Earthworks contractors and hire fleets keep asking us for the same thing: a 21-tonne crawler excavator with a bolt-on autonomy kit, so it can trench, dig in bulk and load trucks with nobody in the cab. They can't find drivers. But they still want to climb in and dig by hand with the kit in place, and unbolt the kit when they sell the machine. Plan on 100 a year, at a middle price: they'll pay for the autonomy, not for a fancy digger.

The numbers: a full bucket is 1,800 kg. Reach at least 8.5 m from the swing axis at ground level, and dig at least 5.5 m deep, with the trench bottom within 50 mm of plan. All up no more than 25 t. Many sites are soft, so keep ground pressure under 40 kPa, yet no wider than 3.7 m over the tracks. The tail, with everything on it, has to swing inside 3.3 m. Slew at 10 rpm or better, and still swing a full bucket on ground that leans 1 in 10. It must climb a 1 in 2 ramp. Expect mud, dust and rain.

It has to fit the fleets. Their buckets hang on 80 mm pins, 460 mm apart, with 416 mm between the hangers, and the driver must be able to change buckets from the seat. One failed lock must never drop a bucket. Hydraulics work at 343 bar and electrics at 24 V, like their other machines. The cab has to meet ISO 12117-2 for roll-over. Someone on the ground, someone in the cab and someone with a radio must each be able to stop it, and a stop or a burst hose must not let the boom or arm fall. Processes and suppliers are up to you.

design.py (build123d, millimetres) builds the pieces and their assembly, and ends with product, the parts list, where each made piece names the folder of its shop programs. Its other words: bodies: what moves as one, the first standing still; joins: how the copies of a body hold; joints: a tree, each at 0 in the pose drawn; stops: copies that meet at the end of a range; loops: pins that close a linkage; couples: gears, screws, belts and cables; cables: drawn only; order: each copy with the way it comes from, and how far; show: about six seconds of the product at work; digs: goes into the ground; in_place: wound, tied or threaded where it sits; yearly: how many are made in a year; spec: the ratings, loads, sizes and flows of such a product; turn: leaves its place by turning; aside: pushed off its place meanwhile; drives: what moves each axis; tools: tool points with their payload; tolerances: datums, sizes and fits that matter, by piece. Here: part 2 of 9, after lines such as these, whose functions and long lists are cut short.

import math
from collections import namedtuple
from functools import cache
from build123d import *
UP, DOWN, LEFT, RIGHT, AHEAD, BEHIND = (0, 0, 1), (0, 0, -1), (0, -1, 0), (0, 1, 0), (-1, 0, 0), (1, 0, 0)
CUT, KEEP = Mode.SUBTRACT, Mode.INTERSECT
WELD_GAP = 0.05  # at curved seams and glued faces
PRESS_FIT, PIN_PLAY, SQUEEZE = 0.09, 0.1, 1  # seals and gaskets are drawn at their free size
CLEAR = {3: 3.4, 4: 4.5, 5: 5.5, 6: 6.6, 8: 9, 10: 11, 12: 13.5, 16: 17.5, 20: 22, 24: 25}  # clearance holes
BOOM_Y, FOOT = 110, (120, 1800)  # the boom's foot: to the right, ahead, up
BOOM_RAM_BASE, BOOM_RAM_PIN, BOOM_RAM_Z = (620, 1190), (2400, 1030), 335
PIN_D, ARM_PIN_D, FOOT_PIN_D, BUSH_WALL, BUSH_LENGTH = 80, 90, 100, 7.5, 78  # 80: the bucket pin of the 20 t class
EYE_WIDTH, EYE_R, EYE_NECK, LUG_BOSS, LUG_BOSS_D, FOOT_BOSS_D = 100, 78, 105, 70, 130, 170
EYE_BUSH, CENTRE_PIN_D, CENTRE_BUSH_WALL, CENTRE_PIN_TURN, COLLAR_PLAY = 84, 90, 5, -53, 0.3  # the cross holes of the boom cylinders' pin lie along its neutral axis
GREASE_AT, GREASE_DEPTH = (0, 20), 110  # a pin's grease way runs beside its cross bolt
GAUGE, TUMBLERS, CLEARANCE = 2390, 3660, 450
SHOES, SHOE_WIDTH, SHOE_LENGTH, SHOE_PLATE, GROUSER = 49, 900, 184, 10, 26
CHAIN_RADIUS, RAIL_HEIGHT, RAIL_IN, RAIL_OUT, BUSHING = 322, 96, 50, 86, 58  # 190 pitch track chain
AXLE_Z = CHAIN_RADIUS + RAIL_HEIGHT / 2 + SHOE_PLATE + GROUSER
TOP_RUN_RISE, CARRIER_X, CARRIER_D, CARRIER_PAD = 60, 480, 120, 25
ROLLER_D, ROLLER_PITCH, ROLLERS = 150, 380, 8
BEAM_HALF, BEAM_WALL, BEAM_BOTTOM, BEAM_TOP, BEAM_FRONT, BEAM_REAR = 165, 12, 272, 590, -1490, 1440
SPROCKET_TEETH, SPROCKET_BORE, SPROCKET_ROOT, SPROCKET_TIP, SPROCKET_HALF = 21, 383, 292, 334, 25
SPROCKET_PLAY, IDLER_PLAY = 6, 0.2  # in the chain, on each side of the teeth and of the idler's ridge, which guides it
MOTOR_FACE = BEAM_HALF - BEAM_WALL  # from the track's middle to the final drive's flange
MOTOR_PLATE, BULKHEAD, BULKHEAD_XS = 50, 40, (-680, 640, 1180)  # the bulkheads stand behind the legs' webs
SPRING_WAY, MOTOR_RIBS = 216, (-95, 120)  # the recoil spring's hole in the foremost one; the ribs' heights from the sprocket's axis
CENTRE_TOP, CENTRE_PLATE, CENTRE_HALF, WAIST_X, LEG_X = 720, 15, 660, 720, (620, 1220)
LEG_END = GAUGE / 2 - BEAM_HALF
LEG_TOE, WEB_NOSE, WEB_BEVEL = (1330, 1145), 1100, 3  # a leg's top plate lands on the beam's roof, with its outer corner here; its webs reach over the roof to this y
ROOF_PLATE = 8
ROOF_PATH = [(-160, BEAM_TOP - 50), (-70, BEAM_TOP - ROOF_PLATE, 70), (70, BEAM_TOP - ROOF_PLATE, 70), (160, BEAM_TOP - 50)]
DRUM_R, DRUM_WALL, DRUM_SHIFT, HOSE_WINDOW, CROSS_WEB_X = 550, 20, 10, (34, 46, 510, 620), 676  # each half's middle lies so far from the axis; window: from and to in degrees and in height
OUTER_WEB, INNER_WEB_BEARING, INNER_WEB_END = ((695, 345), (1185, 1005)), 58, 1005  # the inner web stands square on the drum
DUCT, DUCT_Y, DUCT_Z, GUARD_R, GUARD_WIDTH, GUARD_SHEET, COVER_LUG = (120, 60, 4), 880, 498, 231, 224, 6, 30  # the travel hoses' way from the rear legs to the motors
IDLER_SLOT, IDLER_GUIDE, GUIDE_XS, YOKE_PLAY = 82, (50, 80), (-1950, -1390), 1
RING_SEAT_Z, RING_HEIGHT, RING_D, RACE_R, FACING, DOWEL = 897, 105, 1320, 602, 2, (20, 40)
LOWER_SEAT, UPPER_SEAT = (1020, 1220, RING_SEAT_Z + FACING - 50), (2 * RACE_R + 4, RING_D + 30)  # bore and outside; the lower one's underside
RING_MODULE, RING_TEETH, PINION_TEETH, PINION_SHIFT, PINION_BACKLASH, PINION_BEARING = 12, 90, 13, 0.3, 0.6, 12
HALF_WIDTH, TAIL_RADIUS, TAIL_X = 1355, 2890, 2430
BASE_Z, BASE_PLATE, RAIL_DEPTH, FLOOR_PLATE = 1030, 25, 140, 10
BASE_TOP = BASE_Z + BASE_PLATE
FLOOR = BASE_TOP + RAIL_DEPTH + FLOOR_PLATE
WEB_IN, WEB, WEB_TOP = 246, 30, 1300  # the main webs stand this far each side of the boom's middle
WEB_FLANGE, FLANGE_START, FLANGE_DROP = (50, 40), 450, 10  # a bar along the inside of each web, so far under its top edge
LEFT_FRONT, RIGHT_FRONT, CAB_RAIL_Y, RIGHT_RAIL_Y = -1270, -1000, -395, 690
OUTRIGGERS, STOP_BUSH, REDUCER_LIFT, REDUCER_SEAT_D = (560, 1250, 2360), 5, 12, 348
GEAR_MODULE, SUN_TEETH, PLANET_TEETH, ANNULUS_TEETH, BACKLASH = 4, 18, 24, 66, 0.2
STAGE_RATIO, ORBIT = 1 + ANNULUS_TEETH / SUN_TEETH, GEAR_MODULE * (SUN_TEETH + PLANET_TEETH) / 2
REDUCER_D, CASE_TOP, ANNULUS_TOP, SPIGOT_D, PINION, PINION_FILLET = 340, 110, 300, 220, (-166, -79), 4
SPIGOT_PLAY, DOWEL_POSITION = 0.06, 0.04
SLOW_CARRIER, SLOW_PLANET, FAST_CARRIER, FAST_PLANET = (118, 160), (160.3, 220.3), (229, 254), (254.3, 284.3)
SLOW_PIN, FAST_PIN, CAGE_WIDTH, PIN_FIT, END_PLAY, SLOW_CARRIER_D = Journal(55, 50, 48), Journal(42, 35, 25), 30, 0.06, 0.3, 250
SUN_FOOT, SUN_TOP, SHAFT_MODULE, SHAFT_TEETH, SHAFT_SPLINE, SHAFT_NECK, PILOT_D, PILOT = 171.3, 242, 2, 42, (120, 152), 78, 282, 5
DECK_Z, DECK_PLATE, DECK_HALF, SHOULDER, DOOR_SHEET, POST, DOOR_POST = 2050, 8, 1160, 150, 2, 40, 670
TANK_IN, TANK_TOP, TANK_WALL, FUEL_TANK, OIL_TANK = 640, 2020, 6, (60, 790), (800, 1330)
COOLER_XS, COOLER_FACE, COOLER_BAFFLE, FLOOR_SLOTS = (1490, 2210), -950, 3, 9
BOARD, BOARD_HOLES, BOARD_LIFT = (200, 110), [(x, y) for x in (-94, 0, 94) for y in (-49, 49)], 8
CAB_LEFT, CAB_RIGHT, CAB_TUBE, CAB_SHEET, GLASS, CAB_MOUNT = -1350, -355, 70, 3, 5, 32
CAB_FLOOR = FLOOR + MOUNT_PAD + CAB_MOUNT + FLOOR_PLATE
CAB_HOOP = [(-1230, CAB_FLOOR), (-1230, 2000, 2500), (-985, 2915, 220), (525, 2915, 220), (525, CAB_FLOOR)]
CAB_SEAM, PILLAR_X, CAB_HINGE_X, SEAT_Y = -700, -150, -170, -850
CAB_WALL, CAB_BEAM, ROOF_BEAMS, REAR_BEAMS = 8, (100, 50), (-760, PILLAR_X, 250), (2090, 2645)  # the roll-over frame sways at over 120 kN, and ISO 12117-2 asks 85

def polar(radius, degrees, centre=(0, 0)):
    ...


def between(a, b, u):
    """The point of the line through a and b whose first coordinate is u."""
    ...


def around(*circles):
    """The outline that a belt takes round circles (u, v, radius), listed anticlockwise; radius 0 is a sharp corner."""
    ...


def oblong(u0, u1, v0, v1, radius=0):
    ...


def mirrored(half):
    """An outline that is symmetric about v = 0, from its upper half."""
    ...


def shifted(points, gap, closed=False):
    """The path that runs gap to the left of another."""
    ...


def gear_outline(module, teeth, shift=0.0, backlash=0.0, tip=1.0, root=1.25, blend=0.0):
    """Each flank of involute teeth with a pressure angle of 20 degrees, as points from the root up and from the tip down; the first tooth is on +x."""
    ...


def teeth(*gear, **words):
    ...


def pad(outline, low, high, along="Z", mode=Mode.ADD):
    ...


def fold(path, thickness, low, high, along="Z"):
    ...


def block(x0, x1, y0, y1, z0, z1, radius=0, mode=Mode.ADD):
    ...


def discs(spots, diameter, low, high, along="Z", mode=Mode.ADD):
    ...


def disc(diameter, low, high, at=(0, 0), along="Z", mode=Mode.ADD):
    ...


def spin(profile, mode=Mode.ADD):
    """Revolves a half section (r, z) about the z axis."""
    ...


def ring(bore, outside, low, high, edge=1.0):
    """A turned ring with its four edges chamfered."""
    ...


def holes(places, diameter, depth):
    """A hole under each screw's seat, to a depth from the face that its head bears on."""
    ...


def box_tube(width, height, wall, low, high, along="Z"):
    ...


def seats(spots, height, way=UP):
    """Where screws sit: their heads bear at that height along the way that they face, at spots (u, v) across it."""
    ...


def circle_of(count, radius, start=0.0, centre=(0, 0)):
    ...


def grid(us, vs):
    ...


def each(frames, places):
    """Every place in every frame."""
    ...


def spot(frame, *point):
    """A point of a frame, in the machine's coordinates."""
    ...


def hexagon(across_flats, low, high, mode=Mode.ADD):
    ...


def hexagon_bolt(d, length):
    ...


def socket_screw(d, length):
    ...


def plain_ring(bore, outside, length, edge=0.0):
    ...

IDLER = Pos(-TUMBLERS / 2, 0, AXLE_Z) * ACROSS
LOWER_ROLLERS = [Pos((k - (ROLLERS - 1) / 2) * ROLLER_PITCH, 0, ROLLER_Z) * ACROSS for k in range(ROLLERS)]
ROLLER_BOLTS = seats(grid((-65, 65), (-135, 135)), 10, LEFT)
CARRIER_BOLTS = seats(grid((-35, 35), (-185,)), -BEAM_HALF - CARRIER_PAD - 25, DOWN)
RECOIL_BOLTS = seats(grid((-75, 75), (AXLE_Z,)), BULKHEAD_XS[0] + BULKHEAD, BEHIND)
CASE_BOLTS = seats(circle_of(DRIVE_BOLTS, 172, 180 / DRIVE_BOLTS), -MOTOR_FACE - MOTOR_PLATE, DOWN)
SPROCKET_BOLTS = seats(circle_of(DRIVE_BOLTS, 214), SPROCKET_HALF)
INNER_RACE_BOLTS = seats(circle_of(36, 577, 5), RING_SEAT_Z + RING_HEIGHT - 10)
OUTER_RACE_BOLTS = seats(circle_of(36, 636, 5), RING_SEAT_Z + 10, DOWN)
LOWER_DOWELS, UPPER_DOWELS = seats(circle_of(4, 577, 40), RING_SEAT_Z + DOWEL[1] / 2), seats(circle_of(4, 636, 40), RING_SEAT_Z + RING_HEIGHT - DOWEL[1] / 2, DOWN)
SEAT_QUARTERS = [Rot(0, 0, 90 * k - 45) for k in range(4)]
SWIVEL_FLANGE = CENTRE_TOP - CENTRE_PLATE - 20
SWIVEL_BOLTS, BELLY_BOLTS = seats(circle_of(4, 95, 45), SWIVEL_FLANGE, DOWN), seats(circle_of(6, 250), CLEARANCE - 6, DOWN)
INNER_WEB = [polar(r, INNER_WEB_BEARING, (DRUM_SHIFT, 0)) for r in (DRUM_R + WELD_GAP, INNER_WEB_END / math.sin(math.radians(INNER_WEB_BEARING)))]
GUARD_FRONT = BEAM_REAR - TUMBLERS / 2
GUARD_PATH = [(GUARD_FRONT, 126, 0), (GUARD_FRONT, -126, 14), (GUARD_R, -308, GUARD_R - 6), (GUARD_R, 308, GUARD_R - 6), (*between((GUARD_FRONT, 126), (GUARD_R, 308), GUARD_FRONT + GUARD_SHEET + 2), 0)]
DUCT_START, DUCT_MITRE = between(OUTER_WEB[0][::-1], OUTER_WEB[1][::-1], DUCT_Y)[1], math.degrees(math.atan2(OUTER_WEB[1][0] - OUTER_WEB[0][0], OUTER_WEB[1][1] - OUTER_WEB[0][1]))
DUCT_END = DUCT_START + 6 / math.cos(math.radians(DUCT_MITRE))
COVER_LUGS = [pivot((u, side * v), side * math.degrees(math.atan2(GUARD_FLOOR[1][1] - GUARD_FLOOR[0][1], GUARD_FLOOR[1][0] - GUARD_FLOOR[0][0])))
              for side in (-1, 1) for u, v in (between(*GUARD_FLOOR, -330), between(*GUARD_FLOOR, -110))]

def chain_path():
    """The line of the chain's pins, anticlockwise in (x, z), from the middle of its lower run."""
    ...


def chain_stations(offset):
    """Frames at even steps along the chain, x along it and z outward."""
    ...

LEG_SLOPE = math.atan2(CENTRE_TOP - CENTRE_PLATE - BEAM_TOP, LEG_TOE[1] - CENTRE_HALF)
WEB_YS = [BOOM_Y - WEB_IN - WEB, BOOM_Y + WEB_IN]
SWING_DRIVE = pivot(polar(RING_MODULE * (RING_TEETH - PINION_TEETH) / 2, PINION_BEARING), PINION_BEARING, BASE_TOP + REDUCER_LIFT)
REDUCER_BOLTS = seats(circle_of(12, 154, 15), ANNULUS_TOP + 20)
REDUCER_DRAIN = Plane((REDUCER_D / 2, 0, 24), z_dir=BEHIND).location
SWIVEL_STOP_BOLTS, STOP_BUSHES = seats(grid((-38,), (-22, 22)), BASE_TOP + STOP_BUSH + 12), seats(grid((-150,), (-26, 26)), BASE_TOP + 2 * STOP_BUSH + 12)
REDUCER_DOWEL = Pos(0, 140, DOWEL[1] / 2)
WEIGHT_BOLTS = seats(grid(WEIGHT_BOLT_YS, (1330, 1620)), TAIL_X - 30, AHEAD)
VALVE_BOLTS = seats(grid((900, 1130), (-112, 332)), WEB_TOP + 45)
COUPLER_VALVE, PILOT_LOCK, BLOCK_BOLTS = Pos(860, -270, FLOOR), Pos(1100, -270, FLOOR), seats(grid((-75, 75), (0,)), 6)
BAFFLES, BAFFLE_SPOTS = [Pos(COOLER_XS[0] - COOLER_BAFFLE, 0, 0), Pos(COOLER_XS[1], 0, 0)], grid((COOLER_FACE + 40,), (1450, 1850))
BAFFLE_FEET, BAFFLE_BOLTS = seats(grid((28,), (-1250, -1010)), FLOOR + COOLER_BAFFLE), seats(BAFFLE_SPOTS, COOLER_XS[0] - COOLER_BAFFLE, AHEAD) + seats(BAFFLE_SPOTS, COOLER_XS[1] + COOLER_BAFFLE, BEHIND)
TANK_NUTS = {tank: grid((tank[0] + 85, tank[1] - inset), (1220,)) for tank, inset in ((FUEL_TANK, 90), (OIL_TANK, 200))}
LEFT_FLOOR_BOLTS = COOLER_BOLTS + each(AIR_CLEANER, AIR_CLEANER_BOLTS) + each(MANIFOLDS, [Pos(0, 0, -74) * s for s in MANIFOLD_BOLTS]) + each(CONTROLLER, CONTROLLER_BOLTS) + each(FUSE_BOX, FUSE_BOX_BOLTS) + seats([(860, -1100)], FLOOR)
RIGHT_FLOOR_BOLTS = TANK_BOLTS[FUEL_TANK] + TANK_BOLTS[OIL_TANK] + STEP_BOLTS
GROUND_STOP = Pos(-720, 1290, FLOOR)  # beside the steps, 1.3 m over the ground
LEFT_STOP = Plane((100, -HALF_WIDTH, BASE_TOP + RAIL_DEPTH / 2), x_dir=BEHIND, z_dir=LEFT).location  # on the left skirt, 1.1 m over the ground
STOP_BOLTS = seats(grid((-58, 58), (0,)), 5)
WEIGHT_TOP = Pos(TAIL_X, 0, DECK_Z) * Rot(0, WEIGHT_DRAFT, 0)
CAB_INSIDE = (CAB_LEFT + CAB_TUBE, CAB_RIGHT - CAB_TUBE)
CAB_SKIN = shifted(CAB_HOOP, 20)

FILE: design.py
ROOF_Z = CAB_SKIN[2][1] + CAB_SHEET
CAB_HOOP_PATH = [(p[0], 0, p[1], *p[2:]) for p in CAB_HOOP]
CAB_HINGE = Pos(CAB_HINGE_X, CAB_LEFT - CAB_SHEET - 14, 0) * Rot(0, 0, 180)
CAB_DOOR = CAB_HINGE * Rot(0, 0, 180) * CAB_HINGE.inverse()  # the door is drawn shut, and stands latched open
CAB_HINGES = [Pos(0, 0, z) for z in (1560, 2520)]
DOOR_RIM = [(-235, 0, 1420), (-235, 0, 2835, 90), (-925, 0, 2835, 150), (-1150, 0, 1995, 2400), (-1150, 0, 1355, 90), (-260, 0, 1355)]
SEAT_BOLTS = seats(grid((-290, 190), (SEAT_Y - 170, SEAT_Y + 170)), CAB_FLOOR + 6)
CONSOLES = [Pos(-130, SEAT_Y + side * 335, CAB_FLOOR) for side in (-1, 1)]
CONSOLE_BOLTS = seats(grid((-225, 305), (0,)), 6)
PEDALS = Pos(-980, SEAT_Y, CAB_FLOOR)
PEDAL_BOLTS = seats(grid((0,), (-165, 165)), 6)
DISPLAY = Pos(-930, -520, CAB_FLOOR)
DISPLAY_BOLTS = seats(grid((-45, 45), (0,)), 6)
CAB_FLOOR_BOLTS = SEAT_BOLTS + each(CONSOLES, CONSOLE_BOLTS) + each(PEDALS, PEDAL_BOLTS) + each(DISPLAY, DISPLAY_BOLTS)
CAB_HOLE = Pos(275, SEAT_Y, CAB_FLOOR)
CAB_BEAMS = ([Pos(x, 0, z) * Rot(0, 90, 0) for x, z in [(CAB_SKIN[0][0] + CAB_BEAM[1] / 2, CAB_FLOOR + CAB_BEAM[0] / 2)] + grid((CAB_SKIN[4][0] - CAB_BEAM[1] / 2,), (CAB_FLOOR + CAB_BEAM[0] / 2, *REAR_BEAMS))]
             + [Pos(x, 0, CAB_SKIN[2][1] - CAB_BEAM[1] / 2) for x in ROOF_BEAMS])
CAB_STOP = Plane((PILLAR_X, CAB_INSIDE[0], 2000), x_dir=UP, z_dir=RIGHT).location
DOOR_HANDLE = (-1075, -925, 1398, 1457)
CAB_LATCH = Pos(-1060, CAB_LEFT + 38, 1427) * Rot(0, 0, 180)
CATCH = Plane((400, CAB_LEFT - CAB_SHEET, 1420), z_dir=LEFT).location
RACK_FEET = grid((-790, -620), (CAB_LEFT + CAB_TUBE / 2, CAB_RIGHT - CAB_TUBE / 2))
GUARD_PADS = [Pos(x, CAB_RIGHT - CAB_TUBE / 2, CAB_HOOP[2][1] + CAB_TUBE / 2) for x in (110, 255)]
AERIAL = GUARD_PADS[1] * Pos(0, 0, 20)
RACK_Z = CAB_HOOP[2][1] + CAB_TUBE / 2 + 25


def cab_front(low, high):
    """The stretch of the cab's skin between two heights on its front."""
    x_at = lambda z: between(CAB_SKIN[1][1::-1], CAB_SKIN[2][1::-1], z)[::-1]
    return [(CAB_SKIN[0][0], low), (CAB_SKIN[0][0], high)] if high < CAB_HOOP[1][1] else [(CAB_SKIN[0][0], low), CAB_SKIN[1], x_at(high)]


QUARTER_WINDOW = [(-60, 2020, 40), (450, 2020, 40), (450, 2830, 150), (-60, 2830, 40)]
RIGHT_WINDOW = [(-1140, 1620, 50), (-300, 1620, 300), (440, 2080, 60), (440, 2830, 150), (-925, 2830, 150), (-1140, 2010, 600)]
DOOR_WINDOWS = [[(-1110, 2010, 30), (-275, 2010, 30), (-275, 2795, 50), (-900, 2795, 110)], [(-1110, 1500, 60), (-640, 1500, 150), (-275, 1760, 40), (-275, 1915, 30), (-1110, 1915, 30)]]


# Places of the autonomy kit
PRESSURE_PORTS = seats(grid((1015,), (-45, 15, 75, 135, 195, 255)), 1640)
BOARD_SCREWS = seats(BOARD_HOLES, 6 + BOARD_LIFT + 1.6)
LID, LID_HOLES = Pos(0, 0, 8), [(-50, -35), (50, -35), (-70, 35), (0, 35), (70, 35), (0, -35)]
LID_SCREWS = seats(grid((-126, 126), (-70, 70)), LID.position.Z + 3)
RACK = Pos(-865, -955, RACK_Z + 6)  # the middle of the white cover
RACK_BOLTS = seats(RACK_FEET, RACK_Z + 6)
RACK_HOLE, COVER_WALL = Pos(-985, -945, RACK_Z + 6), Pos(183, 0, 0) * Rot(0, 85, 0)
COVER_HOLES, COVER_VENTS = ([COVER_WALL * Pos(-z, y, 0) for y in ys] for z, ys in ((40, (-60, -10, 40)), (88, range(-240, 241, 40))))
COVER_SCREWS = seats(grid((-193, 193), (-230, 230)), 3)
RACK_UNITS = {"computer": (RACK * Pos(0, -150, 0), 260), "receiver": (RACK * Pos(-70, 90, 0), 150), "switch": (RACK * Pos(-70, 220, 0), 150), "converter": (RACK * Pos(105, 150, 0) * Rot(0, 0, 90), 150)}
UNIT_HEIGHTS = {"computer": 90, "receiver": 44, "switch": 40, "converter": 44}
# Each socket has 65 of room for its plug: the computer's are in its side, the others' on top
UNIT_SOCKETS = {"computer": seats(grid(range(-100, 101, 40), (41,)), 110, RIGHT), **{name: seats(grid([28 * (k - (count - 1) / 2) for k in range(count)], (y,)), UNIT_HEIGHTS[name]) for name, count, y in (("receiver", 5, 0), ("switch", 5, 0), ("converter", 4, 25))}}
RACK_LIDARS = [Pos(x, y, RACK_Z) * Rot(180, 0, 0) for x, y in ((-1030, -1225), (-1030, -560))]
RACK_CAMERAS = [Pos(-1035, y, RACK_Z) * Rot(180, 0, 0) for y in (-1050, -800)]
HANGER_SCREWS = seats(grid((0,), (-24, 24)), -6, DOWN)
MASTS = [WEIGHT_TOP * Pos(85, side * 1105, 0) * Rot(0, 0, side * 83) for side in (-1, 1)]
MAST_BOLTS = seats(grid((-62, 62), (0,)), 8)
MAST_HEAD = Pos(196, 0, 330)
POLE_BOLT = Plane((35 / 2 + 16, 0, 40), z_dir=BEHIND).location
DOME = WEIGHT_TOP * Pos(245, 300, 0)
DOME_BOLTS = seats(grid((0,), (-122, 122)), 8)
REAR_BRACKET = WEIGHT_TOP * Pos(130, -10, 0)
REAR_BRACKET_BOLTS = seats(grid((-55, 25), (0,)), 6)
REAR_LIDAR = REAR_BRACKET * Pos(200, -60, 240)
WEIGHT_TOP_BOLTS = each(MASTS, MAST_BOLTS) + each(DOME, DOME_BOLTS) + each(REAR_BRACKET, REAR_BRACKET_BOLTS)


def unit_screws(length):
    return seats(grid((-length / 2 - 9, length / 2 + 9), (0,)), 4)


# Pins, bosses and bushes

def pin_boss(bore, outside, length):
    """A boss in which a pin stands still; the cross bolt goes through its outer end. The welded bosses of one pin are bored in line after welding."""
    with BuildPart() as part:
        ring(bore, outside, 0, length)
        disc(CLEAR[16], -outside, outside, (0, length - 20), "X", CUT)
    return part.part


def bushed_boss(pin, outside, length, bore):
    """A boss that turns on its pin, with a seat for a bush and a dust seal at each end and a grease chamber between."""
    seat, depth, half = pin / 2 + BUSH_WALL, BUSH_LENGTH + 8, length / 2
    with BuildPart() as part:
        spin(mirrored([(bore / 2, half - depth), (seat, half - depth), (seat, half - 1), (seat + 1, half), (outside / 2 - 2, half), (outside / 2, half - 2)]))
    return part.part


def bush(pin):
    """Bored oversize by what it closes when it is pressed in."""
    return plain_ring(pin + PRESS_FIT, pin + 2 * BUSH_WALL + PRESS_FIT, BUSH_LENGTH, 1.0)


def dust_seal(pin, wall=BUSH_WALL):
    with BuildPart() as part:
        spin([(pin / 2 - SQUEEZE, 7), (pin / 2 - SQUEEZE, 4), (pin / 2 + 3, 1), (pin / 2 + wall + 0.1, 1), (pin / 2 + wall + 0.1, 7)])
    return part.part


def eye_bush(pin, wall):
    """Case-hardened and ground, with a grease groove; the arm cylinder presses it with 74 MPa."""
    with BuildPart() as part:
        ring(pin + PRESS_FIT, pin + 2 * wall + PRESS_FIT, -EYE_BUSH / 2, EYE_BUSH / 2)
        spin(oblong(pin / 2 - 1, pin / 2 + 1.5, -4, 4), CUT)
        disc(6, -pin, 0, along="X", mode=CUT)
    return part.part


def nipples(half, ends=(-1, 1)):
    return [seats([GREASE_AT], end * half, UP if end > 0 else DOWN)[0] for end in ends]


def pin(d, half, crossed=(1,), greased=()):
    """A hardened and ground pin; those ends have a hole for the cross bolt, and a grease way that comes out inside the bush."""
    r = (d - PIN_PLAY) / 2
    with BuildPart() as part:
        spin(mirrored([(0, half), (r - 0.4, half), (r, half - 0.4)]))
        if crossed:
            discs([(0, side * (half - 20)) for side in crossed], CLEAR[16], -d, d, "X", CUT)
        for end in greased:
            holes(nipples(half, [end]), 14, 16)
            holes(nipples(half, [end]), 12.5, GREASE_DEPTH + 10)
            disc(6, GREASE_AT[1], d, (0, end * (half - GREASE_DEPTH)), "Y", CUT)
    return part.part


def cross_bolt(frame, height, across):
    return frame * Plane((-across / 2, 0, height), z_dir=AHEAD).location


def cross_nut(frame, height, across):
    return frame * Plane((across / 2, 0, height), z_dir=BEHIND).location


# Track frame: an X of box legs between two track beams

def leg_web(start, end, bevelled, window=False):
    """An upright web of a leg from start through end (x, y), cut to the beam's roof and the slope of the leg's top. Its end is bevelled on both faces, for the weld to the beam's side."""
    way, low, top = (Vector(end) - Vector(start)).normalized(), CLEARANCE + CENTRE_PLATE, CENTRE_TOP - CENTRE_PLATE
    along = lambda y: (y - 6 * way.X - start[1]) / way.Y
    on_roof = lambda y: (along(y), between(*shifted(ROOF_PATH[:2], ROOF_PLATE), y - GAUGE / 2)[1])
    length, eaves = on_roof(LEG_END + WEB_BEVEL * way.X)
    with BuildPart() as part:
        pad([(0, low), (length, low), (length, eaves), on_roof(WEB_NOSE), (along(WEB_NOSE), top - (WEB_NOSE - CENTRE_HALF) * math.tan(LEG_SLOPE)), (along(CENTRE_HALF), top), (0, top)], -6, 6, "Y")
        for side in (-1, 1) if bevelled else ():
            pad([(along(LEG_END), side * 6), (length, side * (6 - WEB_BEVEL)), (length, side * 6)], low, eaves, mode=CUT)
        if window:  # the rear legs' lead into the hose ducts, the front legs' are drains
            middle = math.dist(start, (DUCT_START, DUCT_Y))
            pad(oblong(middle - 69, middle + 69, DUCT_Z - 22, DUCT_Z + 22, 12), -6, 6, "Y", CUT)
    return part.part


def make_centre_bottom_plate():
    with BuildPart() as part:
        pad(mirrored([(0, CENTRE_HALF), (310, CENTRE_HALF, 150), (LEG_X[0], LEG_END - 30), (LEG_X[0], LEG_END), (LEG_X[1], LEG_END), (LEG_X[1], LEG_END - 30), (WAIST_X, 330, 300)]), CLEARANCE, CLEARANCE + CENTRE_PLATE)
        disc(460, CLEARANCE, CLEARANCE + CENTRE_PLATE, mode=CUT)
        holes(BELLY_BOLTS, 12, 30)
    return part.part


def make_centre_cross_web():
    with BuildPart() as part:
        pad(oblong(-338, 338, CLEARANCE + CENTRE_PLATE, CENTRE_TOP - CENTRE_PLATE), CROSS_WEB_X, CROSS_WEB_X + 12, "X")
    return part.part


def make_leg_outer_web(bevelled=True):
    return leg_web(*OUTER_WEB, bevelled, window=True)


def make_leg_inner_web(bevelled=True):
    return leg_web(*INNER_WEB, bevelled)


def make_centre_top_plate():
    with BuildPart() as part:
        pad(mirrored([(-WAIST_X, 330, 300), (-965, CENTRE_HALF), (965, CENTRE_HALF), (WAIST_X, 330, 300)]), CENTRE_TOP - CENTRE_PLATE, CENTRE_TOP)
        disc(140, CENTRE_TOP - CENTRE_PLATE, CENTRE_TOP, mode=CUT)
        holes(SWIVEL_BOLTS, 12, 40)
    return part.part


def make_leg_top_plate():
    with BuildPart() as part:
        length, waist = ((y - CENTRE_HALF) / math.cos(LEG_SLOPE) for y in (LEG_TOE[1], LEG_END - 30))
        pad([(310, 0), (965, 0), (LEG_TOE[0], length), (LEG_X[0], length), (LEG_X[0], waist, 150)], -7.5, 7.5)
    return part.part


def drum_half(low, high):
    reach = DRUM_R + DRUM_SHIFT
    fold([(0, -DRUM_R), (reach, -DRUM_R, DRUM_R), (reach, DRUM_R, DRUM_R), (0, DRUM_R)], DRUM_WALL, low, high)


def make_lower_drum_half():
    """Carries the ring's drum on down to the bottom plate; the travel hoses pass through its windows."""
    with BuildPart() as part:
        drum_half(CLEARANCE + CENTRE_PLATE, CENTRE_TOP - CENTRE_PLATE)
        for side in (-1, 1):
            pad([(DRUM_SHIFT, 0), *(polar(DRUM_R + 50, side * angle, (DRUM_SHIFT, 0)) for angle in HOSE_WINDOW[:2])], *HOSE_WINDOW[2:], mode=CUT)
    return part.part


def make_drum_rib():
    with BuildPart() as part:
        pad(oblong(DRUM_R + DRUM_SHIFT, CROSS_WEB_X, CLEARANCE + CENTRE_PLATE, CENTRE_TOP - CENTRE_PLATE), -10, 10, "Y")
    return part.part


def make_ring_drum_half():
    with BuildPart() as part:
        drum_half(CENTRE_TOP, LOWER_SEAT[2])
    return part.part


def seat_quarter(bore, outside, low, high, bolts, dowels):
    """A quarter of a slewing ring's seat, about +y. The four are welded into a ring on the frame, and then faced, drilled and reamed."""
    with BuildPart() as part:
        ring(bore, outside, low, high, 0)
        tips, crown = round(polar(bore / 2, 45)[1]) + 12, outside / 2 - 4  # flats for the vises
        pad([(tips, tips), (crown, crown), (-crown, crown), (-tips, tips)], low, high, mode=KEEP)
        discs([spot(SEAT_QUARTERS[0].inverse() * place, 0, 0, 0) for place in bolts[:9] + dowels[:1]], 20, low, high, mode=CUT)
    return part.part


def make_lower_ring_seat(stock=0):
    return seat_quarter(*LOWER_SEAT, RING_SEAT_Z + stock, INNER_RACE_BOLTS, LOWER_DOWELS)


def make_dowel():
    (d, length), edge = DOWEL, 2
    with BuildPart() as part:
        spin([(0, 0), (d / 2 - edge, 0), (d / 2, edge), (d / 2, length - edge), (d / 2 - edge, length), (0, length)])
    return part.part


def make_beam_side():
    """Has the slot in which the idler's yoke slides, and two mud holes."""
    with BuildPart() as part:
        top = BEAM_TOP - 50
        pad([(-1960, BEAM_BOTTOM + 10, 20), (-1800, BEAM_BOTTOM), (BEAM_REAR, BEAM_BOTTOM), (BEAM_REAR, top), (-1960, top, 40),
             (-1960, AXLE_Z + IDLER_SLOT / 2), (-1655, AXLE_Z + IDLER_SLOT / 2, 35), (-1655, AXLE_Z - IDLER_SLOT / 2, 35), (-1960, AXLE_Z - IDLER_SLOT / 2)], -BEAM_WALL / 2, BEAM_WALL / 2, "Y")
        for x in (-190, 190):
            pad(oblong(x - 80, x + 80, 330, 420, 30), -BEAM_WALL / 2, BEAM_WALL / 2, "Y", CUT)
    return part.part


def make_roller_pad():
    with BuildPart() as part:
        block(-60, 60, -215, -145, -BEAM_HALF - CARRIER_PAD, -BEAM_HALF, 8)
        holes(CARRIER_BOLTS, 16, 25 + CARRIER_PAD)
    return part.part


def bulkhead(x):
    """Fills the beam from the roller rails to the roof."""
    eaves, *ridge, _ = shifted([between(*ROOF_PATH[:2], -MOTOR_FACE), *ROOF_PATH[1:]], -WELD_GAP)
    pad([(-MOTOR_FACE, BEAM_BOTTOM), (MOTOR_FACE, BEAM_BOTTOM), (MOTOR_FACE, eaves[1]), *ridge[::-1], (-MOTOR_FACE, eaves[1])], x, x + BULKHEAD, "X")


def make_beam_bulkhead():
    with BuildPart() as part:
        bulkhead(BULKHEAD_XS[0])
        holes(RECOIL_BOLTS, CLEAR[16], BULKHEAD)
    return part.part


def make_spring_bulkhead():
    with BuildPart() as part:
        x = -BULKHEAD_XS[-1] - BULKHEAD
        bulkhead(x)
        disc(SPRING_WAY, x, x + BULKHEAD, (0, AXLE_Z), "X", CUT)
    return part.part


def make_motor_rib():
    """Ties the motor plate to both sides of the beam, against the pull of the chain."""
    with BuildPart() as part:
        front, rear = BULKHEAD_XS[-1] + BULKHEAD - TUMBLERS / 2, BEAM_REAR - TUMBLERS / 2
        pad([(front, -MOTOR_FACE), (-195, -MOTOR_FACE), (-195, -125), (-345, -45, 40), (rear, MOTOR_FACE), (front, MOTOR_FACE)], -10, 10, "Y")
    return part.part


def make_roller_rail():
    with BuildPart() as part:
        block(BEAM_FRONT, BEAM_REAR, -30, 30, BEAM_BOTTOM - 20, BEAM_BOTTOM)
        discs([(roller.position.X + x, 0) for roller in LOWER_ROLLERS for x in (-65, 65)], 16, BEAM_BOTTOM - 20, BEAM_BOTTOM, mode=CUT)
    return part.part


def make_beam_roof():
    with BuildPart() as part:
        fold(ROOF_PATH, ROOF_PLATE, BEAM_FRONT, BEAM_REAR, "X")
    return part.part


def make_motor_plate():
    with BuildPart() as part:
        pad(around((BEAM_REAR - TUMBLERS / 2, -130, 0), (0, 0, 235), (BEAM_REAR - TUMBLERS / 2, 130, 0)), -MOTOR_FACE - MOTOR_PLATE, -MOTOR_FACE)
        disc(294, -MOTOR_FACE - MOTOR_PLATE, -MOTOR_FACE, mode=CUT)
        holes(CASE_BOLTS, CLEAR[16], MOTOR_PLATE)
    return part.part


def make_idler_guide():
    """A rail inside the beam, above or below the slot; the idler's blocks slide on it."""
    with BuildPart() as part:
        block(*GUIDE_XS, -IDLER_GUIDE[0] / 2, IDLER_GUIDE[0] / 2, -IDLER_GUIDE[1] / 2, IDLER_GUIDE[1] / 2)
    return part.part


def make_motor_guard():
    with BuildPart() as part:
        fold(GUARD_PATH, GUARD_SHEET, -GUARD_WIDTH / 2, GUARD_WIDTH / 2, "Y")
        pad(oblong(-54, 54, DUCT_Z - AXLE_Z - 22, DUCT_Z - AXLE_Z + 22, 12), GUARD_FRONT, GUARD_FRONT + GUARD_SHEET, "X", CUT)
    return part.part


def make_cover_lug():
    with BuildPart() as part:
        block(-COVER_LUG / 2, COVER_LUG / 2, -COVER_LUG / 2, COVER_LUG / 2, -20, 0)
        disc(12, -20, 0, mode=CUT)
    return part.part


def make_hose_duct():
    """Mitred to the leg's outer web."""
    with BuildPart() as part:
        half, lean = DUCT[0] / 2, math.tan(math.radians(DUCT_MITRE))
        box_tube(*DUCT, DUCT_END - half * lean, BEAM_REAR, "X")
        pad([(DUCT_END - half * lean, -half), (DUCT_END + half * lean, half), (DUCT_END - half * lean, half)], -DUCT[1], DUCT[1], mode=CUT)
    return part.part


def make_motor_cover():
    with BuildPart() as part:
        pad([(*GUARD_PATH[0][:2], 14), *GUARD_PATH[1:4]], 0, GUARD_SHEET)
        holes(each(COVER_LUGS, Pos(0, 0, GUARD_SHEET)), CLEAR[12], GUARD_SHEET)
    return part.part


def make_belly_cover():
    with BuildPart() as part:
        disc(540, CLEARANCE - 6, CLEARANCE)
        holes(BELLY_BOLTS, CLEAR[12], 6)
    return part.part


def make_idler_yoke():
    """The idler's shaft, its sliding blocks with their lips, its yoke, and the grease cylinder inside the recoil spring; drawn as one body with the track tensioned"""
    with BuildPart() as part:
        disc(70, -100, 100)
        for low, high in ((-BEAM_HALF - 1, -92), (92, BEAM_HALF + 1)):
            block(-60, 60, -40, 40, low, high)
        lip, flank = MOTOR_FACE - IDLER_GUIDE[0] - YOKE_PLAY, MOTOR_FACE - YOKE_PLAY
        for side in (-1, 1):
            block(-60, 60, -70, 70, *sorted((side * 92, side * lip)))
            block(60, 350, -40, 40, *sorted((side * 100, side * flank)))
        block(305, 350, -70, 70, -lip, lip)
        end = TUMBLERS / 2 + BULKHEAD_XS[0]
        disc(110, 350, end, along="X")
        for x in (420, end - 40):
            disc(200, x, x + 40, along="X")
        for k in range(10):
            disc(194, 468 + 65 * k, 512 + 65 * k, along="X")
        holes([IDLER.inverse() * seat for seat in RECOIL_BOLTS], 16, BULKHEAD + 35)
    return part.part


def make_idler():
    with BuildPart() as part:
        rim, ridge = CHAIN_RADIUS - RAIL_HEIGHT / 2, RAIL_IN - IDLER_PLAY
        spin(mirrored([(35.1, 90), (70, 90), (80, 25), (215, 25), (225, RAIL_OUT), (rim, RAIL_OUT), (rim, ridge), (rim + 4, ridge), (rim + 16, RAIL_IN - 8)]))
    return part.part


def make_lower_roller_shaft():
    with BuildPart() as part:
        disc(55, -110, 110)
        for low, high in ((-160, -104), (104, 160)):
            disc(84, low, high)
            block(-88, 88, 10, 45, low, high)
        holes(ROLLER_BOLTS, CLEAR[16], 35)
    return part.part


def make_lower_roller():
    with BuildPart() as part:
        spin(mirrored([(27.6, 103), (60, 103), (64, 98), (90, 98), (90, 92), (ROLLER_D / 2 - 0.1, 88), (ROLLER_D / 2 - 0.1, 40), (62, 30)]))
    return part.part


def make_bolt_m16x55():
    return hexagon_bolt(16, 55)


def make_upper_roller_stand():
    with BuildPart() as part:
        pad(around((-50, -205, 10), (50, -205, 10), (0, 0, 42)), -BEAM_HALF - CARRIER_PAD - 25, -BEAM_HALF - CARRIER_PAD)
        disc(60, -BEAM_HALF - CARRIER_PAD, -100)
        disc(44, -100, 85)
        holes(CARRIER_BOLTS, CLEAR[16], 25)
    return part.part


def make_upper_roller():
    with BuildPart() as part:
        tread = CARRIER_D / 2
        spin([(0, 104), (45, 104), (48, 98), (70, 98), (70, 92), (tread, 88), (tread, 40), (48, 30), (48, -30), (tread, -40), (tread, -88), (70, -92), (70, -99), (22.1, -99), (22.1, 86), (0, 86)])
    return part.part


def make_bolt_m16x45():
    return hexagon_bolt(16, 45)


def make_travel_motor():
    """The fixed half of the final drive: piston motor, brake and counterbalance valve."""
    with BuildPart() as part:
        spin([(0, -330), (110, -330), (130, -290), (145, -210), (145, -MOTOR_FACE), (198, -MOTOR_FACE), (198, -100), (170, -85), (170, -62), (120, -62), (120, 60), (0, 60)])
        block(-75, 75, -95, 95, -410, -330, 15)
        holes(CASE_BOLTS, 16, MOTOR_PLATE + 35)
    return part.part


def make_travel_hub():
    """The turning half: ring gear drum, sprocket flange and end cover."""
    with BuildPart() as part:
        spin([(120.2, -60), (236, -60), (236, -25), (190, -25), (190, 190), (182, 205), (150, 205), (140, 222), (0, 222), (0, 61), (120.2, 61)])
        holes(SPROCKET_BOLTS, 16, 85)
        discs(circle_of(12, 166), 20, 205, 215)
        discs(circle_of(2, 90), 30, 215, 226)
    return part.part


def make_bolt_m16x70():
    return hexagon_bolt(16, 70)


def make_sprocket():
    """Every second tooth gap takes a bushing of the chain."""
    with BuildPart() as part:
        step = 360 / SPROCKET_TEETH
        pad([p for k in range(SPROCKET_TEETH) for p in (polar(SPROCKET_TIP, (k - 0.45) * step), (*polar(SPROCKET_ROOT, (k - 0.31) * step), 22), (*polar(SPROCKET_ROOT, (k + 0.31) * step), 22), polar(SPROCKET_TIP, (k + 0.45) * step))], -SPROCKET_HALF, SPROCKET_HALF)
        disc(SPROCKET_BORE, -SPROCKET_HALF, SPROCKET_HALF, mode=CUT)
        holes(SPROCKET_BOLTS, CLEAR[16], 2 * SPROCKET_HALF)
    return part.part


def make_track_chain():
    with BuildPart() as part:
        for low, high in ((-RAIL_OUT, -RAIL_IN), (RAIL_IN, RAIL_OUT)):
            pad([spot(link, x, 0, RAIL_HEIGHT / 2)[::2] for link in chain_stations(0.5) for x in (-SHOE_LENGTH / 2, SHOE_LENGTH / 2)], low, high, "Y")
            pad(shifted(chain_path()[1:], RAIL_HEIGHT / 2, True), low, high, "Y", CUT)
        pins = [(place.position.X, place.position.Z) for place in chain_stations(0)]
        discs(pins, BUSHING, -RAIL_IN, RAIL_IN, "Y")
        discs(pins, 38, -RAIL_OUT - 3, RAIL_OUT + 3, "Y")
        # The bushings that travel in the sprocket's gaps are drawn as a band on its tips
        hub = (TUMBLERS / 2, AXLE_Z)
        pad([polar(SPROCKET_TIP - 10, a, hub) for a in range(-90, 91, 10)] + [polar(CHAIN_RADIUS + BUSHING / 2, a, hub) for a in range(90, -91, -10)], -RAIL_IN, RAIL_IN, "Y")
        disc(2 * SPROCKET_TIP + 0.04, -SPROCKET_HALF - SPROCKET_PLAY, SPROCKET_HALF + SPROCKET_PLAY, hub, "Y", CUT)
    return part.part


def make_track_shoe():
    """A triple grouser shoe with its mud hole. It comes bolted to its link by four M20 bolts, of which only the heads are drawn"""
    with BuildPart() as part:
        low, half = RAIL_HEIGHT / 2, SHOE_LENGTH / 2
        face, tip = low + SHOE_PLATE, low + SHOE_PLATE + GROUSER
        pad([(-half, low), (half, low), (half, face), *[p for x in (70, 0, -70) for p in ((x + 11, face), (x + 7, tip), (x - 7, tip), (x - 11, face))], (-half, face)], -SHOE_WIDTH / 2, SHOE_WIDTH / 2, "Y")
        block(20, 50, -32, 32, low, face, mode=CUT)
        for x, y in grid((-35, 35), (-68, 68)):
            block(x - 14, x + 14, y - 14, y + 14, face, face + 13)
    return part.part


def make_slewing_ring_inner_race():
    with BuildPart() as part:
        disc(2 * RACE_R - 2, RING_SEAT_Z, RING_SEAT_Z + RING_HEIGHT - 10)
        with Locations((0, 0, RING_SEAT_Z + RING_HEIGHT / 2)):
            Torus(RACE_R, 12)
        pad([point for flank in gear_outline(RING_MODULE, RING_TEETH, PINION_SHIFT, -1.0, tip=1.25, root=0.9) for point in (flank[0], flank[2], flank[3], flank[5])], RING_SEAT_Z, RING_SEAT_Z + RING_HEIGHT, mode=CUT)
        holes(INNER_RACE_BOLTS, CLEAR[20], RING_HEIGHT)
        holes(each(LOWER_DOWELS, Pos(0, 0, 3)), DOWEL[0] + 0.05, DOWEL[1])
    return part.part

def make_slewing_ring_outer_race():
    with BuildPart() as part:
        ring(2 * RACE_R + 2, RING_D, RING_SEAT_Z + 10, RING_SEAT_Z + RING_HEIGHT, 2)
        with Locations((0, 0, RING_SEAT_Z + RING_HEIGHT / 2)):
            Torus(RACE_R, 12.5, mode=CUT)
        holes(OUTER_RACE_BOLTS, CLEAR[20], RING_HEIGHT)
        holes(each(UPPER_DOWELS, Pos(0, 0, 3)), DOWEL[0] + 0.05, DOWEL[1])
    return part.part


def make_bolt_m20x140():
    return hexagon_bolt(20, 140)


def make_swivel_body():
    """Bolted up from below, so that it comes out through the belly."""
    with BuildPart() as part:
        spin([(0, 540), (65, 540), (65, SWIVEL_FLANGE), (118, SWIVEL_FLANGE), (118, SWIVEL_FLANGE + 20), (65, SWIVEL_FLANGE + 20), (65, 900), (40.1, 900), (40.1, 570), (0, 570)])
        holes(SWIVEL_BOLTS, CLEAR[12], 20)
    return part.part


def make_swivel_spindle():
    """The swing angle's sensor sits on its head, and reads a rod that stands in the body."""
    with BuildPart() as part:
        spin([(0, 571), (40, 571), (40, 901), (60, 901), (60, BASE_TOP + STOP_BUSH), (0, BASE_TOP + STOP_BUSH)])
        block(-10, 40, -40, 40, BASE_TOP, BASE_TOP + 110)
        disc(46, BASE_TOP + 110, BASE_TOP + 150, (15, 0))
        holes(SWIVEL_STOP_BOLTS, 12, 40)
    return part.part


def make_bolt_m12x35():
    return hexagon_bolt(12, 35)


# Upper frame under the covers

def frame_rail(length):
    """Hollow section 80 x 140 x 5, standing on its narrow side, along x."""
    with BuildPart() as part:
        box_tube(80, RAIL_DEPTH, 5, 0, length, "X")
    return part.part


RAIL_Z = BASE_TOP + RAIL_DEPTH / 2
SKIRT_Y = HALF_WIDTH - 40


def make_base_plate():
    with BuildPart() as part:
        pad([(-750, -330, 40), (-520, -480), (-330, -700, 200), (330, -700, 200), (750, -330, 300), (TAIL_X, -330), (TAIL_X, 550), (750, 550, 300), (400, 700, 200), (-330, 700, 200), (-750, 550, 40)], BASE_Z, BASE_TOP)
        disc(130, BASE_Z, BASE_TOP, mode=CUT)
        disc(REDUCER_SEAT_D + 2 * WELD_GAP, BASE_Z, BASE_TOP, spot(SWING_DRIVE, 0, 0, 0), mode=CUT)
        holes(STOP_BUSHES, 12, 50)
    return part.part


def make_reducer_seat():
    """Welded into the base plate by a jig that stands on the faced ring seat, and then drilled. Its bore centres the reducer, and a dowel takes the torque."""
    with BuildPart() as part:
        ring(SPIGOT_D, REDUCER_SEAT_D, -BASE_PLATE - REDUCER_LIFT, 0)
        holes(REDUCER_BOLTS, 16, 370)
        holes([REDUCER_DOWEL], DOWEL[0], 70)
    return part.part


def make_upper_ring_seat(stock=0):
    return seat_quarter(*UPPER_SEAT, RING_SEAT_Z + RING_HEIGHT - stock, BASE_Z, OUTER_RACE_BOLTS, UPPER_DOWELS)


def make_toe_beam():
    """Under the base plate's front edge; carries the outer lugs of the boom cylinders."""
    with BuildPart() as part:
        half = BOOM_RAM_Z + 95
        pad([(BOOM_Y - half, BASE_Z), (BOOM_Y - half, BASE_Z - 50), (BOOM_Y - half + 110, BASE_Z - 100, 60), (BOOM_Y + half - 110, BASE_Z - 100, 60), (BOOM_Y + half, BASE_Z - 50), (BOOM_Y + half, BASE_Z)], -720, -690, "X")
    return part.part


def make_main_web():
    """Carries the boom's foot at the top and a boom cylinder at its toe."""
    with BuildPart() as part:
        foot, toe = (-FOOT[0], FOOT[1]), (-BOOM_RAM_BASE[0], BOOM_RAM_BASE[1])
        pad([(toe[0] - 95, BASE_TOP), (TAIL_X - 30, BASE_TOP), (TAIL_X - 30, WEB_TOP), (720, WEB_TOP, 220), (foot[0] - 40, foot[1] + 205, 140), (toe[0] + 100, toe[1] + 100, 60), (toe[0] - 95, toe[1] + 95, 80)], 0, WEB, "Y")
        disc(FOOT_BOSS_D + 2 * WELD_GAP, 0, WEB, foot, "Y", CUT)
        disc(LUG_BOSS_D + 2 * WELD_GAP, 0, WEB, toe, "Y", CUT)
    return part.part


def make_web_flange():
    """The top chord of a main web, from beside the swing drive to the tail plate."""
    with BuildPart() as part:
        block(FLANGE_START, TAIL_X - 30, -WEB_FLANGE[0] / 2, WEB_FLANGE[0] / 2, -WEB_FLANGE[1], 0)
    return part.part


def make_web_tie_plate():
    with BuildPart() as part:
        pad(oblong(-WEB_IN, WEB_IN, 0, 520), 0, 15)
        pad(oblong(-130, 130, 150, 370, 60), 0, 15, mode=CUT)
    return part.part


def make_cylinder_lug():
    with BuildPart() as part:
        x, z = -BOOM_RAM_BASE[0], BOOM_RAM_BASE[1]
        pad(around((x - 95, BASE_TOP, 0), (x + 230, BASE_TOP, 0), (x, z, 92)), 0, 25, "Y")
        disc(LUG_BOSS_D + 2 * WELD_GAP, 0, 25, (x, z), "Y", CUT)
    return part.part


def make_foot_boss():
    return pin_boss(FOOT_PIN_D, FOOT_BOSS_D, 80)


def make_lug_boss():
    return pin_boss(PIN_D, LUG_BOSS_D, LUG_BOSS)


def make_tail_plate():
    with BuildPart() as part:
        pad([(-820, BASE_TOP), (820, BASE_TOP), (820, 1700, 40), (600, 1700, 40), (400, WEB_TOP + 60, 80), (-400, WEB_TOP + 60, 80), (-600, 1700, 40), (-820, 1700, 40)], TAIL_X - 30, TAIL_X, "X")
        holes(WEIGHT_BOLTS, CLEAR[24], 30)
    return part.part


def make_left_outrigger():
    return frame_rail(SKIRT_Y - 40 + WEB_YS[0])


def make_right_outrigger():
    return frame_rail(SKIRT_Y - 40 - WEB_YS[1] - WEB)


def make_left_skirt():
    """The left ground stop sits on it, and its lead comes through."""
    with BuildPart() as part:
        add(frame_rail(TAIL_X - 8 - LEFT_FRONT))
        stop = Pos(-LEFT_FRONT, SKIRT_Y, -RAIL_Z) * LEFT_STOP
        holes([stop], 32, 90)
        holes(each(stop, STOP_BOLTS), 6, 12)
    return part.part


def make_right_skirt():
    return frame_rail(TAIL_X - 8 - RIGHT_FRONT)


def make_cab_rail():
    return frame_rail(-300 - LEFT_FRONT)


def make_cab_front_rail():
    return frame_rail(SKIRT_Y - 80 + CAB_RAIL_Y)


def make_step_rail():
    return frame_rail(-300 - RIGHT_FRONT)


def make_step_front_rail():
    return frame_rail(SKIRT_Y - 80 - RIGHT_RAIL_Y)


def make_left_floor():
    with BuildPart() as part:
        pad([(LEFT_FRONT + 12, 12 - HALF_WIDTH, 20), (TAIL_X - 8, 12 - HALF_WIDTH), (TAIL_X - 8, -830), (TAIL_X - 32, -830), (TAIL_X - 32, WEB_YS[0] - 1), (-300, WEB_YS[0] - 1), (-300, CAB_RAIL_Y + 28), (LEFT_FRONT + 12, CAB_RAIL_Y + 28, 20)], FLOOR - FLOOR_PLATE, FLOOR)
        block(-950, -400, -1150, -560, FLOOR - FLOOR_PLATE, FLOOR, 60, CUT)
        block(-120, 300, -1150, -560, FLOOR - FLOOR_PLATE, FLOOR, 60, CUT)
        for k in range(FLOOR_SLOTS):  # the cooler's air comes in here too
            block(1570 + 64 * k, 1615 + 64 * k, -1265, -980, FLOOR - FLOOR_PLATE, FLOOR, 10, CUT)
        holes(LEFT_FLOOR_BOLTS + each([COUPLER_VALVE, PILOT_LOCK], BLOCK_BOLTS) + each(BAFFLES, BAFFLE_FEET), 10, 30)
    return part.part


def make_right_floor():
    with BuildPart() as part:
        pad([(RIGHT_FRONT + 12, RIGHT_RAIL_Y - 28, 20), (-300, RIGHT_RAIL_Y - 28), (-300, WEB_YS[1] + WEB + 1), (TAIL_X - 32, WEB_YS[1] + WEB + 1), (TAIL_X - 32, 830), (TAIL_X - 8, 830), (TAIL_X - 8, HALF_WIDTH - 12), (RIGHT_FRONT + 12, HALF_WIDTH - 12, 20)], FLOOR - FLOOR_PLATE, FLOOR)
        block(1650, 2100, 700, 1150, FLOOR - FLOOR_PLATE, FLOOR, 60, CUT)
        holes(RIGHT_FLOOR_BOLTS, 10, 30)
        holes(each(GROUND_STOP, STOP_BOLTS), 6, 30)
        discs(TANK_NUTS[FUEL_TANK] + TANK_NUTS[OIL_TANK], CLEAR[16], FLOOR - FLOOR_PLATE, FLOOR, mode=CUT)
    return part.part


def make_valve_shelf():
    with BuildPart() as part:
        block(800, 1230, WEB_YS[0] + 12, WEB_YS[1] + WEB - 12, WEB_TOP, WEB_TOP + 20, 20)
        holes(VALVE_BOLTS, 16, 60)
    return part.part


def make_mount_pad():
    with BuildPart() as part:
        disc(120, 0, 25)
        disc(20, 0, 25, mode=CUT)
    return part.part


def make_deck_post():
    with BuildPart() as part:
        block(-POST / 2, POST / 2, -POST / 2, POST / 2, 0, DECK_Z - DECK_PLATE - FLOOR)
        holes(seats([(0, 0)], DECK_Z - DECK_PLATE - FLOOR), 12, 32)
    return part.part


def make_door_post():
    with BuildPart() as part:
        block(-POST / 2, POST / 2, -POST / 2, POST / 2, 0, DOOR_POST)
    return part.part


def make_bolt_m20x120():
    return hexagon_bolt(20, 120)


def make_swivel_stop():
    """Turns the swivel's spindle with the house, and floats on two rubber bushes."""
    with BuildPart() as part:
        block(-180, -18, -55, 55, BASE_TOP + STOP_BUSH, BASE_TOP + STOP_BUSH + 12, 12)
        holes(SWIVEL_STOP_BOLTS, CLEAR[12], 12)
        holes(STOP_BUSHES, 34, 20)
    return part.part


def make_stop_bush():
    with BuildPart() as part:
        low = -2 * STOP_BUSH - 12
        spin([(9, 0), (22, 0), (22, -STOP_BUSH), (17, -STOP_BUSH), (17, low + STOP_BUSH), (22, low + STOP_BUSH), (22, low), (9, low)])
    return part.part


def make_stop_sleeve():
    with BuildPart() as part:
        spin([(6.5, 3), (20, 3), (20, 0), (9, 0), (9, -2 * STOP_BUSH - 12), (6.5, -2 * STOP_BUSH - 12)])
    return part.part


# Swing drive

def spur_gear(count, low, high, module=GEAR_MODULE, shift=0.0, backlash=BACKLASH):
    """Involute teeth with true curved flanks."""
    flanks, edges = gear_outline(module, count, shift, backlash, blend=0.35), []
    for k, (flank, following) in enumerate(zip(flanks, flanks[1:] + flanks[:1])):
        curve, foot = (flank[-6:], flank[:-5]) if k % 2 == 0 else (flank[:6], flank[5:])
        edges += [Edge.make_spline([Vector(p) for p in curve])] + [Edge.make_line(*ends) for ends in zip(foot, foot[1:])]
        edges.append(Edge.make_three_point_arc(flank[-1], polar(math.hypot(*flank[-1]), 180 * k / count), following[0]))
    pad(edges, low, high)


def coarse_gear(count, low, high, module, shift, backlash):
    """Involute teeth with fully rounded roots."""
    flanks, edges = gear_outline(module, count, shift, backlash), []
    for k, (flank, following) in enumerate(zip(flanks, flanks[1:] + flanks[:1])):
        curve, onward = (flank[1:], following[0]) if k % 2 == 0 else (flank[:-1], following[1])
        edges += [Edge.make_spline([Vector(p) for p in curve]), Edge.make_three_point_arc(curve[-1], polar(math.hypot(*flank[-1]), 180 * k / count), onward)]
    pad(edges, low, high)


def spline_way(module=SHAFT_MODULE, count=SHAFT_TEETH, tip=1.1):
    """The inner spline that slips over so many hobbed teeth."""
    return teeth(module, count, 0, BACKLASH - 0.15, tip=tip, root=0.75)


def motor_spline(grow=0.0):
    """ISO 14 spline 6 x 28 x 34: the corners of its six ribs."""
    return [spot(Rot(0, 0, 60 * k), x, y, 0)[:2] for k in range(6) for x, y in ((12, -3.5 - grow), (16.6 + 3 * grow, -3.5 - grow), (16.6 + 3 * grow, 3.5 + grow), (12, 3.5 + grow))]


def annulus_way():
    return teeth(GEAR_MODULE, ANNULUS_TEETH, 0, -BACKLASH, tip=1.25, root=0.9)


def annulus_blank(bore=128.4):
    """Its half section, with a recess for a pilot at each end."""
    low, high, pilot = CASE_TOP + PILOT + 1, ANNULUS_TOP - PILOT - 1, PILOT_D / 2
    return [(bore, low), (pilot, low), (pilot, CASE_TOP), (REDUCER_D / 2, CASE_TOP), (REDUCER_D / 2, ANNULUS_TOP), (pilot, ANNULUS_TOP), (pilot, high), (bore, high)]


def planet(width, journal):
    with BuildPart() as part:
        spur_gear(PLANET_TEETH, 0, width)
        disc(journal.bore, 0, width, mode=CUT)
    return part.part


def planet_pin(width, seat, journal):
    """Pressed into its carrier up to the shoulder; the head keeps the planet on."""
    r, head = (journal.seat + PIN_FIT) / 2, journal.bore / 2 + 5
    with BuildPart() as part:
        spin([(0, -seat), (r - 0.4, -seat), (r, 0.4 - seat), (r, -END_PLAY), (journal.pin / 2, -END_PLAY), (journal.pin / 2, width + END_PLAY), (head, width + END_PLAY), (head, width + 5), (head - 1, width + 6), (0, width + 6)])
    return part.part


def split_bearing(bore, outside, width, inner):
    """One ring of a spherical roller bearing; the inner one carries the rollers."""
    race = outside / 2 - 0.2 * (outside - bore) / 2
    with BuildPart() as part:
        if inner:
            spin([(bore / 2, 2), (bore / 2 + 2, 0), (bore / 2 + 9, 0), (bore / 2 + 9, 4), (race - 3.1, 4), (race - 0.1, width / 2), (race - 3.1, width - 4), (bore / 2 + 9, width - 4), (bore / 2 + 9, width), (bore / 2, width)])
        else:
            spin([(outside / 2, 0), (outside / 2, width), (race - 3, width), (race - 3, width - 4), (race, width / 2), (race - 3, 4), (race - 3, 0)])
    return part.part


def make_pinion_shaft():
    """The pinion is cut on its foot and a spline on its head, and it is ground for the seal and two bearings (m6)."""
    with BuildPart() as part:
        high = SHAFT_NECK / 2
        coarse_gear(PINION_TEETH, *PINION, RING_MODULE, PINION_SHIFT, PINION_BACKLASH)
        spin([(0, PINION[0]), (65, PINION[0]), (65, PINION[1]), (60, PINION[1], PINION_FILLET), (60, -35), (51.5, -35), (50.015, -33.5), (50.015, 12), (48, 14), (48, 55), (46.5, 55), (45.015, 56.5), (45.015, 90),
              (high, 102), (high, SHAFT_SPLINE[0]), (0, SHAFT_SPLINE[0])])
        spur_gear(SHAFT_TEETH, *SHAFT_SPLINE, SHAFT_MODULE)
        holes(seats([(0, 0)], SHAFT_SPLINE[1]), 12, 32)
    return part.part


def make_socket_screw_m12x30():
    return socket_screw(12, 30)


def make_pinion_seal():
    with BuildPart() as part:
        spin([(60 - SQUEEZE, 9), (64, 13), (86, 13), (86, 15), (90.15, 15), (90.15, 0), (64, 0), (60 - SQUEEZE, 7)])
    return part.part


def make_lower_bearing_inner_ring():
    return split_bearing(100, 180, 46, True)


def make_lower_bearing_outer_ring():
    return split_bearing(100, 180, 46, False)


def make_reducer_case():
    """The bearing seats are N7, and the shaft holds each outer ring against its shoulder. A pilot centres the ring gear. The joints above it are sealed with liquid gasket"""
    with BuildPart() as part:
        spigot, pilot, top, upper, lower = (SPIGOT_D - SPIGOT_PLAY) / 2, PILOT_D / 2 - 0.05, CASE_TOP + PILOT, (160 - 0.03) / 2, (180 - 0.03) / 2
        spin([(91, -52), (spigot - 2, -52), (spigot, -50), (spigot, 0), (REDUCER_D / 2 - 1, 0), (REDUCER_D / 2, 1), (REDUCER_D / 2, CASE_TOP - 1), (REDUCER_D / 2 - 1, CASE_TOP),
              (pilot, CASE_TOP), (pilot, top - 1), (pilot - 1, top), (81, top), (upper, top - 1), (upper, 55), (74, 55), (74, 11), (lower, 11), (lower, -51)])
        holes(REDUCER_BOLTS, CLEAR[16], 330)
        holes(seats([tuple(REDUCER_DOWEL.position)], 0, DOWN), DOWEL[0] + 0.03, 30)
        holes([REDUCER_DRAIN], 14, 16)
        holes([REDUCER_DRAIN], 12.5, 110)
    return part.part


def make_screw_plug():
    with BuildPart() as part:
        disc(14, -12, 0)
        hexagon(19, 0, 8)
    return part.part


def make_upper_bearing_inner_ring():
    return split_bearing(90, 160, 40, True)


def make_upper_bearing_outer_ring():
    return split_bearing(90, 160, 40, False)


def make_slow_carrier():
    with BuildPart() as part:
        disc(SLOW_CARRIER_D, *SLOW_CARRIER)
        ring(91, 108, 95, SLOW_CARRIER[0], 0)
        pad(spline_way(), *SLOW_CARRIER, mode=CUT)
        disc(92, 153, SLOW_CARRIER[1], mode=CUT)
        discs(circle_of(4, ORBIT), SLOW_PIN.seat, *SLOW_CARRIER, mode=CUT)
    return part.part


def make_shaft_retainer():
    return plain_ring(CLEAR[12], 90, 6)


def make_slow_planet():
    return planet(2 * CAGE_WIDTH, SLOW_PIN)


def make_slow_needle_cage():
    return plain_ring(SLOW_PIN.pin + 0.02, SLOW_PIN.bore - 0.05, CAGE_WIDTH)
